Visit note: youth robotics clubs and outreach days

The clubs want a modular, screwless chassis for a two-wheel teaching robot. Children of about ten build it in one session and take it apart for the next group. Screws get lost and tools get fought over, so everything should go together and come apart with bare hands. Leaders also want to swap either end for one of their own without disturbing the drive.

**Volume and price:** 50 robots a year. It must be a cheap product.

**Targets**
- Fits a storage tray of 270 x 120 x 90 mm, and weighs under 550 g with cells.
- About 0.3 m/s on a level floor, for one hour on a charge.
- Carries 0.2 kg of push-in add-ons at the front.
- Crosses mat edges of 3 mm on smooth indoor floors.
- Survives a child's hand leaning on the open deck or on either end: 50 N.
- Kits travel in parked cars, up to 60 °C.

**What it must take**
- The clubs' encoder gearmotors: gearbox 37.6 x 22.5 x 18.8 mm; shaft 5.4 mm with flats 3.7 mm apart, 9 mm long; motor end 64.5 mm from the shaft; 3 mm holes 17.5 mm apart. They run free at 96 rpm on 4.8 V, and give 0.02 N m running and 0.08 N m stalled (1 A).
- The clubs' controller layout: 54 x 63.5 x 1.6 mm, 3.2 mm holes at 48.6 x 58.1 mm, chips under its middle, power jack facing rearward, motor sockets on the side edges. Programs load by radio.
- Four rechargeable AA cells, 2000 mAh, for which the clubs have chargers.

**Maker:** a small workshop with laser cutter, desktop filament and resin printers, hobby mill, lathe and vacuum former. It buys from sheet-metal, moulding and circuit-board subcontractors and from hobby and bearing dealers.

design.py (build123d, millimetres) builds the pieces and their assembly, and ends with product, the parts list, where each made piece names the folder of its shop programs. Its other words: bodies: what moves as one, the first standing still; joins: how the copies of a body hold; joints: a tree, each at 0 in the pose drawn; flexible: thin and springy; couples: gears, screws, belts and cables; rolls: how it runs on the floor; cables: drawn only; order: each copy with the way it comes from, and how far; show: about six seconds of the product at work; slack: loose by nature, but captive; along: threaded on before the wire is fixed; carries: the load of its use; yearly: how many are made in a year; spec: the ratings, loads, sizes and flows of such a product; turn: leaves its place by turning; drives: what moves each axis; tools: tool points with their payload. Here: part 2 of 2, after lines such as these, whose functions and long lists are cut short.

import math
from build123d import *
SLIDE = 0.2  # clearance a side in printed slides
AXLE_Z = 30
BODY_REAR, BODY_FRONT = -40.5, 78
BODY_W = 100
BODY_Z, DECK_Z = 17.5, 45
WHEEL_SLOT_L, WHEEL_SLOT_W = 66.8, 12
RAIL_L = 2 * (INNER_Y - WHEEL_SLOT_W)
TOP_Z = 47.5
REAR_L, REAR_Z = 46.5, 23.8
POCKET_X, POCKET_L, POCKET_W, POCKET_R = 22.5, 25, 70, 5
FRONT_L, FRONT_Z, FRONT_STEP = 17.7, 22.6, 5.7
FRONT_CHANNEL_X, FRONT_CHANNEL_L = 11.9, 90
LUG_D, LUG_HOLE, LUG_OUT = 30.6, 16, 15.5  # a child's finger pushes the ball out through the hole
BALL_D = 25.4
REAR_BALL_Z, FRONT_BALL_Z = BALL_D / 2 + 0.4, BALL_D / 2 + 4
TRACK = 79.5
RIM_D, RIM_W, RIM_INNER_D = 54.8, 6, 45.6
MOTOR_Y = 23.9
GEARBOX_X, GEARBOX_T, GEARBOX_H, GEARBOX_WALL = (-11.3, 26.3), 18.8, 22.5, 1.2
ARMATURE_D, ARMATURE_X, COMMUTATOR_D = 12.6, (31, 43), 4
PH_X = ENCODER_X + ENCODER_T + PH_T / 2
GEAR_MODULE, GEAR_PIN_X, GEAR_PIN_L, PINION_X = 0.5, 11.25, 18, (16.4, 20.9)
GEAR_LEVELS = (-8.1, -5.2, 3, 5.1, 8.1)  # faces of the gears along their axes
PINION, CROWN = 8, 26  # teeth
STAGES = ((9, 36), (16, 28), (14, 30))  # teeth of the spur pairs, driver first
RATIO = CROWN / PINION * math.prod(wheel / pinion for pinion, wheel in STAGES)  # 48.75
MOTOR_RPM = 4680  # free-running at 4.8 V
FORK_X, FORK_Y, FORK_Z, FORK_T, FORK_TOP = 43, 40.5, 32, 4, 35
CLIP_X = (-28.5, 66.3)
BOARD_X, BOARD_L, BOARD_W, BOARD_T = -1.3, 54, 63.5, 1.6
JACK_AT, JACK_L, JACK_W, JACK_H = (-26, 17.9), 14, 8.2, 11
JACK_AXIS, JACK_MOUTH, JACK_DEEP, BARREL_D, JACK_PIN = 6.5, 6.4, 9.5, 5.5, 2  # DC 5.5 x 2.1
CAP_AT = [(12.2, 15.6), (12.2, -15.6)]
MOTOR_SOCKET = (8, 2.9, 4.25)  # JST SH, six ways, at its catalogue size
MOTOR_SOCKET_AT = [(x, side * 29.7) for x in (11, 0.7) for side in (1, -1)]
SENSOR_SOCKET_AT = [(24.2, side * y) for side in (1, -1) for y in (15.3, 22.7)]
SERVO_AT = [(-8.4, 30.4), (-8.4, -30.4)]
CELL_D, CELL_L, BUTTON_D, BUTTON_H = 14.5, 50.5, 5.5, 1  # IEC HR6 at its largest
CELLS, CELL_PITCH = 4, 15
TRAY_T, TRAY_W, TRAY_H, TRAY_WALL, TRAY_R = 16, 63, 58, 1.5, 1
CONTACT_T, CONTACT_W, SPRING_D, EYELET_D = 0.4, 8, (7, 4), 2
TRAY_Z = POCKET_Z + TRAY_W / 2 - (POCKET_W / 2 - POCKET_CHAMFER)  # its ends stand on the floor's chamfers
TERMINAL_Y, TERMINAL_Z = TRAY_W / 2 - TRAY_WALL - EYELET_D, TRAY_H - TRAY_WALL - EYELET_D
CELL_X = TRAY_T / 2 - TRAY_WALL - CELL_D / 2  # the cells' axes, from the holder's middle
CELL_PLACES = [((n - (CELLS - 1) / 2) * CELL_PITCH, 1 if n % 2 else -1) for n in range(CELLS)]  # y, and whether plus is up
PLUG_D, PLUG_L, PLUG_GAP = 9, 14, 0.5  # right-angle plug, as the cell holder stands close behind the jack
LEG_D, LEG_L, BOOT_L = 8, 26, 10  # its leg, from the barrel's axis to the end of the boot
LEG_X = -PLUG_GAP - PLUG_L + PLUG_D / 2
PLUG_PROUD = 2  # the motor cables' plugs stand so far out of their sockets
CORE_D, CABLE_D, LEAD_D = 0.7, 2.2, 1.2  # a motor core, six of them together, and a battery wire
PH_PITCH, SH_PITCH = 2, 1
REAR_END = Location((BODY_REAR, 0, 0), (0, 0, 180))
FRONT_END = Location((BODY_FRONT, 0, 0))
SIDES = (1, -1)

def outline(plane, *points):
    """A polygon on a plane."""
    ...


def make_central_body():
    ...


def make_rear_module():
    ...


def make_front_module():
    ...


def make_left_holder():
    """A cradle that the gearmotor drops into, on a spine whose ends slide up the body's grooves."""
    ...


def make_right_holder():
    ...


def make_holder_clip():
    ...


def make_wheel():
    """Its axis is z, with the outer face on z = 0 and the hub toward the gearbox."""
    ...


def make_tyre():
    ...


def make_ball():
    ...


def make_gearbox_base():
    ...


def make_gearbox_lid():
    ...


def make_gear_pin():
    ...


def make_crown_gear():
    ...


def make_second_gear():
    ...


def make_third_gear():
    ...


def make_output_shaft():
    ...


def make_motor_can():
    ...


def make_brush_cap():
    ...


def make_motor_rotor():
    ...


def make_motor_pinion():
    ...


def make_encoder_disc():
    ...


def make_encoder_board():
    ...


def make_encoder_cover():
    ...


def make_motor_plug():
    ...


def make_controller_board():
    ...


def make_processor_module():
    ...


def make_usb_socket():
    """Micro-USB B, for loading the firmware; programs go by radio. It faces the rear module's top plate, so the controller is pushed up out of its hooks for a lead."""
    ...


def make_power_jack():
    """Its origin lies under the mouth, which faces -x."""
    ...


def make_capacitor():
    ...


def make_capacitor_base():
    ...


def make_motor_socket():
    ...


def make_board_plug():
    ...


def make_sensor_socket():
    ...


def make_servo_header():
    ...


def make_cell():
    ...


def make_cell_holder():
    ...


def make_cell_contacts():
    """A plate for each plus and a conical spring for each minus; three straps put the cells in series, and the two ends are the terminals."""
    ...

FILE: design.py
def make_battery_plug():
    """Right-angle DC 5.5 x 2.1, with its origin in the jack's mouth and its leg toward -y."""
    with BuildPart() as plug:
        back, boot = -PLUG_GAP - PLUG_L, BOOT_L - LEG_L
        profile = outline(Plane.XY, (back, 0), (back, PLUG_D / 2), (-PLUG_GAP, PLUG_D / 2), (-PLUG_GAP, BARREL_D / 2), (JACK_DEEP, BARREL_D / 2), (JACK_DEEP, JACK_PIN / 2 + 0.05), (0, JACK_PIN / 2 + 0.05), (0, 0))
        revolve(profile, Axis.X)
        leg = outline(Plane((LEG_X, 0, 0)), (0, 0), (0, -LEG_L), (1.5 * LEAD_D, -LEG_L), (LEG_D / 2 - 1, boot), (LEG_D / 2, boot + 1), (LEG_D / 2, 0))
        revolve(leg, Axis((LEG_X, 0, 0), (0, 1, 0)))
    return plug.part


# Places
DRIVES = [Location((0, side * MOTOR_Y, AXLE_Z), (90 - 90 * side, 0, 0)) for side in SIDES]
ON_PIN = Location((GEAR_PIN_X, 0, 0))
WHEELS = [Location((0, side * (TRACK + RIM_W) / 2, AXLE_Z), (90, 90 - 90 * side, 0)) for side in SIDES]
CLIPS = [Location((x, side * BODY_W / 2, 0), (0, 0, 90 - 90 * side)) for side in SIDES for x in CLIP_X]
BALLS = [(BODY_FRONT + FRONT_L + LUG_OUT, 0, FRONT_BALL_Z), (BODY_REAR - REAR_L - LUG_OUT, 0, REAR_BALL_Z)]
BOARD_TOP = DECK_Z + BOARD_T
TRAY_AT = (BODY_REAR - POCKET_X, 0, TRAY_Z)
CELL_BASE = TRAY_H / 2 - TRAY_WALL - CONTACT_T - CELL_L  # a cell's minus end, from the holder's middle
IN_TRAY = [Location(TRAY_AT) * Location((CELL_X, y, TRAY_H / 2 + way * CELL_BASE), (90 - 90 * way, 0, 0)) for y, way in CELL_PLACES]
MOUTH = (BOARD_X + JACK_AT[0], JACK_AT[1], BOARD_TOP + JACK_AXIS)


def on_board(at=(0, 0), turn=0):
    return Location((BOARD_X + at[0], at[1], BOARD_TOP), (0, 0, turn))


if __name__ == "__main__":
    clip, wheel, tyre, ball = make_holder_clip(), make_wheel(), make_tyre(), make_ball()
    base, lid, pin, shaft = make_gearbox_base(), make_gearbox_lid(), make_gear_pin(), make_output_shaft()
    crown, second, third = make_crown_gear(), make_second_gear(), make_third_gear()
    can, brush_cap, rotor, pinion = make_motor_can(), make_brush_cap(), make_motor_rotor(), make_motor_pinion()
    disc, encoder, cover = make_encoder_disc(), make_encoder_board(), make_encoder_cover()
    motor_plug, board_plug = make_motor_plug(), make_board_plug()
    cell, capacitor, capacitor_base = make_cell(), make_capacitor(), make_capacitor_base()
    motor_socket, sensor_socket, servo_header = make_motor_socket(), make_sensor_socket(), make_servo_header()
    assembly = Compound(children=[
        Location() * make_central_body(),  # Central body-1
        REAR_END * make_rear_module(),  # Rear module-1
        FRONT_END * make_front_module(),  # Front module-1
        Location() * make_left_holder(),  # Left holder-1
        Location() * make_right_holder(),  # Right holder-1
        *[place * clip for place in CLIPS],  # Holder clip
        *[place * wheel for place in WHEELS],  # Wheel
        *[place * Pos(0, 0, RIM_W / 2) * tyre for place in WHEELS],  # Tyre
        *[Location(at) * ball for at in BALLS],  # Caster ball
        *[place * base for place in DRIVES],  # Gearbox base
        *[place * lid for place in DRIVES],  # Gearbox lid
        *[place * ON_PIN * pin for place in DRIVES],  # Gear pin
        *[place * ON_PIN * crown for place in DRIVES],  # Crown gear
        *[place * second for place in DRIVES],  # Second gear
        *[place * ON_PIN * third for place in DRIVES],  # Third gear
        *[place * shaft for place in DRIVES],  # Output shaft
        *[place * can for place in DRIVES],  # Motor can
        *[place * brush_cap for place in DRIVES],  # Brush cap
        *[place * rotor for place in DRIVES],  # Motor rotor
        *[place * pinion for place in DRIVES],  # Motor pinion
        *[place * disc for place in DRIVES],  # Encoder disc
        *[place * encoder for place in DRIVES],  # Encoder board
        *[place * cover for place in DRIVES],  # Encoder cover
        *[place * motor_plug for place in DRIVES],  # Motor plug
        Location((BOARD_X, 0, DECK_Z)) * make_controller_board(),  # Controller board-1
        on_board() * make_processor_module(),  # Processor module-1
        on_board() * make_usb_socket(),  # USB socket-1
        on_board(JACK_AT) * make_power_jack(),  # Power jack-1
        *[on_board(at) * capacitor for at in CAP_AT],  # Capacitor
        *[on_board(at) * capacitor_base for at in CAP_AT],  # Capacitor base
        *[on_board(at, 180 * (at[1] < 0)) * motor_socket for at in MOTOR_SOCKET_AT],  # Motor socket
        *[on_board(at, -90) * sensor_socket for at in SENSOR_SOCKET_AT],  # Sensor socket
        *[on_board(at) * servo_header for at in SERVO_AT],  # Servo header
        *[on_board(at, 180 * (at[1] < 0)) * board_plug for at in MOTOR_SOCKET_AT[:2]],  # Board plug
        Location(TRAY_AT) * make_cell_holder(),  # Cell holder-1
        Location(TRAY_AT) * make_cell_contacts(),  # Cell contacts-1
        *[place * cell for place in IN_TRAY],  # Cell
        Location(MOUTH) * make_battery_plug(),  # Battery plug-1
    ])

GEARMOTOR = "TT gear motor with 48.75:1 gearbox and Hall encoder, 3-9 V, 90 rpm at 4.5 V, 1 A stalled"
BATTERY = "battery holder 4 x AA, 63 x 58 x 16, open, with 22 AWG lead and right-angle DC plug 5.5 x 2.1"
PICO = "Raspberry Pi Pico W module, 1.8-5.5 V"
CAN_CAP = "electrolytic capacitor 220 uF 16 V, 6.3 x 7.7, surface mount"
RED, BLACK = "#9a1018 plastic", "#1c1c1e plastic"
GEARMOTOR_PARTS = {  # material, finish, grams
    "Gearbox base": ("ABS", RED, 2.8), "Gearbox lid": ("ABS", RED, 2.8), "Gear pin": ("steel", "steel", 0.4),
    "Crown gear": ("acetal", "white plastic", 0.7), "Second gear": ("acetal", "white plastic", 1), "Third gear": ("acetal", "white plastic", 0.6),
    "Output shaft": ("acetal", "white plastic", 1.4), "Motor can": ("steel", "zinc steel", 10.5), "Brush cap": ("nylon", BLACK, 1),
    "Motor rotor": ("steel", "copper", 8), "Motor pinion": ("acetal", "white plastic", 0.1), "Encoder disc": ("ferrite", "dark grey plastic", 1),
    "Encoder board": ("FR4", "#1e6b34 plastic", 1.2), "Encoder cover": ("ABS", RED, 2),
}
HANDS = (("left", 1, 1), ("right", 2, -1))  # name, copy number, side
HOLDERS = {1: "Left holder-1", 2: "Right holder-1"}
SOLDERED = {"Processor module": 1, "Power jack": 1, "Capacitor base": 2, "Motor socket": 4, "Sensor socket": 4, "Servo header": 2}


def copies(piece, count):
    return [f"{piece}-{n + 1}" for n in range(count)]


def printed(folder, colour):
    return {"folder": folder, "material": "PETG", "finish": f"{colour} plastic"}


def wire(d, finish, way, side=1):
    return {"d": d, "finish": finish, "through": [["chassis", [x, side * y, z], [u, side * v, w]] for (x, y, z), (u, v, w) in way]}


def motor_core(side, n):
    """Core n of six, from the encoder's socket through the holder's fork and the wheel slot's front corner to the board's side edge."""
    row, up, out = n - 2.5, (n // 2 - 1) * CORE_D, (n % 2 - 0.5) * CORE_D  # its place in the plugs, and in the bundle
    socket_x, socket_y = BOARD_X + MOTOR_SOCKET_AT[0][0], MOTOR_SOCKET_AT[0][1]
    riser_x, riser_y = WHEEL_SLOT_L / 2 - CABLE_D, RAIL_L / 2 + CABLE_D
    plug_top = BOARD_TOP + MOTOR_SOCKET[2] + PLUG_PROUD
    return wire(CORE_D, "black rubber", side=side, way=[
        ((PH_X, MOTOR_Y + GEARBOX_T / 2 + PLUG_PROUD, AXLE_Z - row * PH_PITCH), (0, 1, 0)),
        (((PH_X + FORK_X) / 2, FORK_Y + out, FORK_Z - 1 - row * PH_PITCH / 2), (-1, 0.1, 0.1 + row / 10)),
        ((FORK_X, FORK_Y + out, FORK_Z - up), (-1, -0.1, 0.25)),
        ((riser_x + up, riser_y + out, DECK_Z), (0, -0.2, 1)),
        (((riser_x + socket_x) / 2 + 1, (riser_y + socket_y) / 2 + out, plug_top + 4 + up), (-1, -0.25, 0.1)),
        ((socket_x - row * SH_PITCH, socket_y, plug_top), (0, 0, -1))])


def battery_wire(pole):
    """The plus (1) or minus (-1) wire, from the plug up the holder's back to its terminal."""
    apart, back = pole * LEAD_D / 2, TRAY_AT[0] + TRAY_T / 2 + CONTACT_T
    boot_x, boot_y = MOUTH[0] + LEG_X, MOUTH[1] - LEG_L
    y, z = pole * TERMINAL_Y, TRAY_Z + TERMINAL_Z
    return wire(LEAD_D, "red rubber" if pole > 0 else "black rubber", [
        ((boot_x, boot_y, MOUTH[2] + apart), (0, -1, 0)),
        ((boot_x - 2, boot_y - 9 + 2 * apart, MOUTH[2] + 9), (-0.2, 0, 1)),
        ((back + 7, y - pole * 6, z - 2), (-0.5, pole, 0.4)),
        ((back, y, z), (-1, 0, 0))])


product = {
    "name": "Modular XRP body, screwless two-wheel teaching robot",
    "yearly": 50,
    "pieces": {
        "Central body": printed("central_body", "#3fdc2a"),
        "Rear module": printed("rear_module", "#14a0f0"),
        "Front module": printed("front_module", "#eebe3c"),
        "Left holder": printed("left_holder", "#1c1c1e"),
        "Right holder": printed("right_holder", "#1c1c1e"),
        "Holder clip": printed("holder_clip", "#b01eb0"),
        "Wheel": printed("wheel", "#262628"),
        "Controller board": {"folder": "controller_board", "material": "FR4", "finish": "#e02424 plastic"},
        "Tyre": {"bought": "nitrile ring 50 x 4, 70 Shore A, stretched to 52", "material": "rubber NBR", "finish": "black rubber", "grams": 2.6},
        "Caster ball": {"bought": "acetal ball 25.4", "material": "acetal (POM)", "finish": "white plastic", "grams": 12},
        **{name: {"bought": GEARMOTOR, "material": material, "finish": finish, "grams": grams} for name, (material, finish, grams) in GEARMOTOR_PARTS.items()},
        # The two plugs' grams include the cable between them
        "Motor plug": {"bought": "JST PHR-6 plug of the motor cable, 2 A", "material": "nylon", "finish": "white plastic", "grams": 1.5},
        "Board plug": {"bought": "JST SHR-06V plug of the motor cable, 1 A", "material": "nylon", "finish": "#e6cdaa plastic", "grams": 0.5},
        "Processor module": {"bought": PICO, "material": "FR4", "finish": "#7db069 paint", "grams": 3.6},
        "USB socket": {"bought": PICO, "material": "stainless steel", "finish": "#9a9a9c paint", "grams": 0.3},
        "Power jack": {"bought": "DC barrel socket 5.5 x 2.1, square body, for boards, 24 V 5 A", "material": "PBT", "finish": BLACK, "grams": 1.7},
        "Capacitor": {"bought": CAN_CAP, "material": "aluminium", "finish": "aluminium", "grams": 0.35},
        "Capacitor base": {"bought": CAN_CAP, "material": "PBT", "finish": BLACK, "grams": 0.05},
        "Motor socket": {"bought": "JST BM06B-SRSS socket, 1 A", "material": "nylon", "finish": "#e6cdaa plastic", "grams": 0.2},
        "Sensor socket": {"bought": "JST BM04B-SRSS socket, 1 A", "material": "nylon", "finish": "#333335 plastic", "grams": 0.15},
        "Servo header": {"bought": "male header, three pins at 2.54 mm pitch, 8.5 high, 3 A", "material": "PBT", "finish": BLACK, "grams": 0.18},
        "Cell holder": {"bought": BATTERY, "material": "PP", "finish": BLACK, "grams": 10},
        "Cell contacts": {"bought": BATTERY, "material": "spring steel", "finish": "nickel", "grams": 2.5, "flexible": True},
        "Cell": {"bought": "NiMH cell AA (HR6), 1.2 V 2000 mAh", "material": "steel", "finish": "#3a4a58 plastic", "grams": 26},
        "Battery plug": {"bought": BATTERY, "material": "PVC", "finish": BLACK, "grams": 3},
    },
    "bodies": {
        "chassis": ["Central body-1"],
        **{f"{hand} {body}": [f"{piece}-{n}" for piece in pieces] for hand, n, side in HANDS for body, pieces in (
            ("wheel", ("Wheel", "Tyre", "Output shaft")), ("third gear", ("Third gear",)), ("second gear", ("Second gear",)),
            ("crown gear", ("Crown gear",)), ("rotor", ("Motor rotor", "Motor pinion", "Encoder disc")))},
        "front ball": ["Caster ball-1"],
        "rear ball": ["Caster ball-2"],
    },
    "joins": [
        ["Rear module-1", "Central body-1", "snap"],
        ["Front module-1", "Central body-1", "snap"],
        *[[f"Holder clip-{n + 1}", HOLDERS[n // 2 + 1], "snap"] for n in range(4)],
        # The tyres are stretched 4 % into their grooves, and the plugs are held by their contacts' springs
        *[join for hand, n, side in HANDS for join in (
            [f"Gearbox lid-{n}", HOLDERS[n], "snap"], [f"Wheel-{n}", f"Output shaft-{n}", "press"], [f"Tyre-{n}", f"Wheel-{n}", "press"],
            [f"Motor plug-{n}", f"Encoder board-{n}", "press"], [f"Board plug-{n}", f"Motor socket-{n}", "press"])],
        ["Controller board-1", "Central body-1", "snap"],
        *[[copy, "Controller board-1", "solder"] for piece, count in SOLDERED.items() for copy in copies(piece, count)],
        ["Cell holder-1", "Rear module-1", "snap"],
        *[[copy, "Cell contacts-1", "snap"] for copy in copies("Cell", CELLS)],
        ["Caster ball-1", "Front module-1", "snap"],
        ["Caster ball-2", "Rear module-1", "snap"],
        ["Battery plug-1", "Power jack-1", "press"],  # held by the jack's contact spring
    ],
    "joints": [
        *[{"name": f"{hand} {body}", "type": "hinge", "on": "chassis", "moves": f"{hand} {body}", "at": [x, side * y, AXLE_Z], "axis": axis} for hand, n, side in HANDS for body, x, y, axis in (
            ("wheel", 0, MOTOR_Y, [0, 1, 0]), ("third gear", GEAR_PIN_X, MOTOR_Y + GEAR_LEVELS[3], [0, 1, 0]), ("second gear", 0, MOTOR_Y, [0, 1, 0]),
            ("crown gear", GEAR_PIN_X, MOTOR_Y + GEAR_LEVELS[1], [0, 1, 0]), ("rotor", sum(ARMATURE_X) / 2, MOTOR_Y, [side, 0, 0]))],
        *[{"name": name, "type": "ball", "on": "chassis", "moves": name, "at": list(at), "axis": [0, 0, 1], "slack": True} for name, at in zip(("front ball", "rear ball"), BALLS)],
    ],
    "couples": [
        {"follows": f"{hand} {follows}", "drive": f"{hand} {drive}", "ratio": ratio, "between": [f"{a}-{n}", f"{b}-{n}"]} for hand, n, side in HANDS for follows, drive, ratio, a, b in (
            ("third gear", "wheel", -STAGES[2][1] / STAGES[2][0], "Third gear", "Output shaft"),
            ("second gear", "third gear", -STAGES[1][1] / STAGES[1][0], "Second gear", "Third gear"),
            ("crown gear", "second gear", -STAGES[0][1] / STAGES[0][0], "Crown gear", "Second gear"),
            ("rotor", "crown gear", CROWN / PINION, "Motor pinion", "Crown gear"))
    ],
    # 96 rpm running free at 4.8 V: 0.30 m/s, and 585 encoder counts a wheel turn
    "drives": [{"joint": f"{hand} wheel", "by": [f"Gearbox lid-{n}", f"Output shaft-{n}"], "rated": 0.02, "peak": 0.08, "speed": MOTOR_RPM / RATIO * 360 / 60} for hand, n, side in HANDS],
    "rolls": {"along": [1, 0, 0], "wheels": [[f"{hand} wheel", f"Tyre-{n}"] for hand, n, side in HANDS]},
    "tools": [{"on": "Front module-1", "at": [BODY_FRONT + FRONT_CHANNEL_X, 0, TOP_Z], "payload_kg": 0.2}],
    "carries": [{"on": ["Front module-1"], "newtons": 2}],
    # Rails
    #   VBAT  4.8 V, 2.5 A: four AA cells (6 V with alkaline ones), by the holder's lead and plug to jack J1 and fuse F1
    #   VM    4.8 V, 2.5 A: VBAT through Q2 and Q1, which block a reversed supply and which the power switch SW1 turns on; off, it stops both drives;
    #         D2 clamps it, and lamp D3 shows it
    #   +3V3  3.3 V, 0.4 A: step-down converter U4, which works from 3 V, to encoders, bridges' logic, inertial sensor U3 and sensor sockets J8 to J11
    #   VSYS  3.0 V, 0.2 A: +3V3 through diode D1, to the processor module A1
    # Loads
    #   left motor (1 A stalled) and its encoder: bridge B of U1 (1.5 A) on GP6 and GP7, inputs GP4 and GP5, socket J2, left six-core cable
    #   right motor and its encoder: bridge A of U2 on GP14 and GP15, inputs GP12 and GP13, socket J3, right six-core cable
    #   spare motor sockets J4 and J5: the other bridge of U1 and of U2; servo headers J6 and J7: VM, and GP16 and GP17
    "cables": [*[motor_core(side, n) for side in SIDES for n in range(6)], *[battery_wire(pole) for pole in SIDES]],
    "order": [
        *[step for hand, n, side in HANDS for step in (
            {"group": f"{hand} wheel", "steps": [{"put": [f"Wheel-{n}"]}, {"put": [f"Tyre-{n}"], "from": [0, side, 0], "travel": 15}]},
            {"group": f"{hand} motor", "steps": [
                {"put": [f"{piece}-{n}" for piece in GEARMOTOR_PARTS]},
                {"put": [f"@{hand} wheel"], "from": [0, side, 0], "travel": 25}]},
            {"group": f"{hand} drive", "steps": [
                {"put": [HOLDERS[n]]},
                {"put": [f"@{hand} motor"], "from": [0, 0, 1], "travel": 45},
                {"put": [f"Motor plug-{n}"], "from": [0, side, 0], "travel": 20}]})],
        {"group": "battery", "steps": [
            {"put": ["Cell holder-1", "Cell contacts-1"]},
            {"put": copies("Cell", CELLS), "from": [-1, 0, 0], "travel": 20}]},
        {"group": "controller", "steps": [
            {"put": ["Controller board-1"]},
            {"put": ["Processor module-1", "USB socket-1"], "from": [0, 0, 1], "travel": 15},
            {"put": ["Capacitor-1", "Capacitor base-1"], "from": [0, 0, 1], "travel": 15},
            {"put": ["Capacitor-2", "Capacitor base-2"], "from": [0, 0, 1], "travel": 15},
            {"put": ["Power jack-1", *copies("Motor socket", 4), *copies("Sensor socket", 4), *copies("Servo header", 2)], "from": [0, 0, 1], "travel": 15}]},
        {"put": ["Central body-1"]},
        {"put": ["@left drive", "@right drive"], "from": [0, 0, -1], "travel": 50},
        {"put": ["Holder clip-1", "Holder clip-2"], "from": [0, 1, 0], "travel": 15},
        {"put": ["Holder clip-3", "Holder clip-4"], "from": [0, -1, 0], "travel": 15},
        {"put": ["Rear module-1"], "from": [0, 0, 1], "travel": 45},
        {"put": ["Front module-1"], "from": [0, 0, 1], "travel": 45},
        {"put": ["@battery"], "from": [0, 0, 1], "travel": 35},
        {"put": ["@controller"], "turn": {"at": [BOARD_X + BOARD_L / 2, 0, DECK_Z], "axis": [0, 1, 0], "angle": 3}, "path": [[-1.2, 0, 0.06], [0, 0, 30]]},
        {"put": copies("Caster ball", 2), "from": [0, 0, -1], "travel": 30},
        {"put": copies("Board plug", 2), "from": [0, 0, 1], "travel": 15},
        {"put": ["Battery plug-1"], "path": [[-JACK_DEEP - SLIDE, 0, 0], [0, 0, 30]]},
    ],
    "show": [
        {"move": {"roll": roll, "rear ball.tilt": math.degrees(roll / (BALL_D / 2))}, "seconds": seconds}
        for roll, seconds in ((300, 2), (-150, 2.8), (0, 1.2))
    ],
    "spec": {
        "grams": 430, "size": [244, 107, TRAY_Z + TRAY_H], "volts": 4.8, "run_hours": 1,
        # A child's hand on the deck, and on each caster lug
        "loads": [{"on": "Central body-1", "newtons": 50, "way": [0, 0, -1], "at": [50, 20, DECK_Z]},
                  *[{"on": f"{end} module-1", "newtons": 50, "way": [0, 0, -1], "at": [x, (LUG_D + LUG_HOLE) / 4, TOP_Z]} for end, (x, y, z) in zip(("Front", "Rear"), BALLS)]],
    },
}
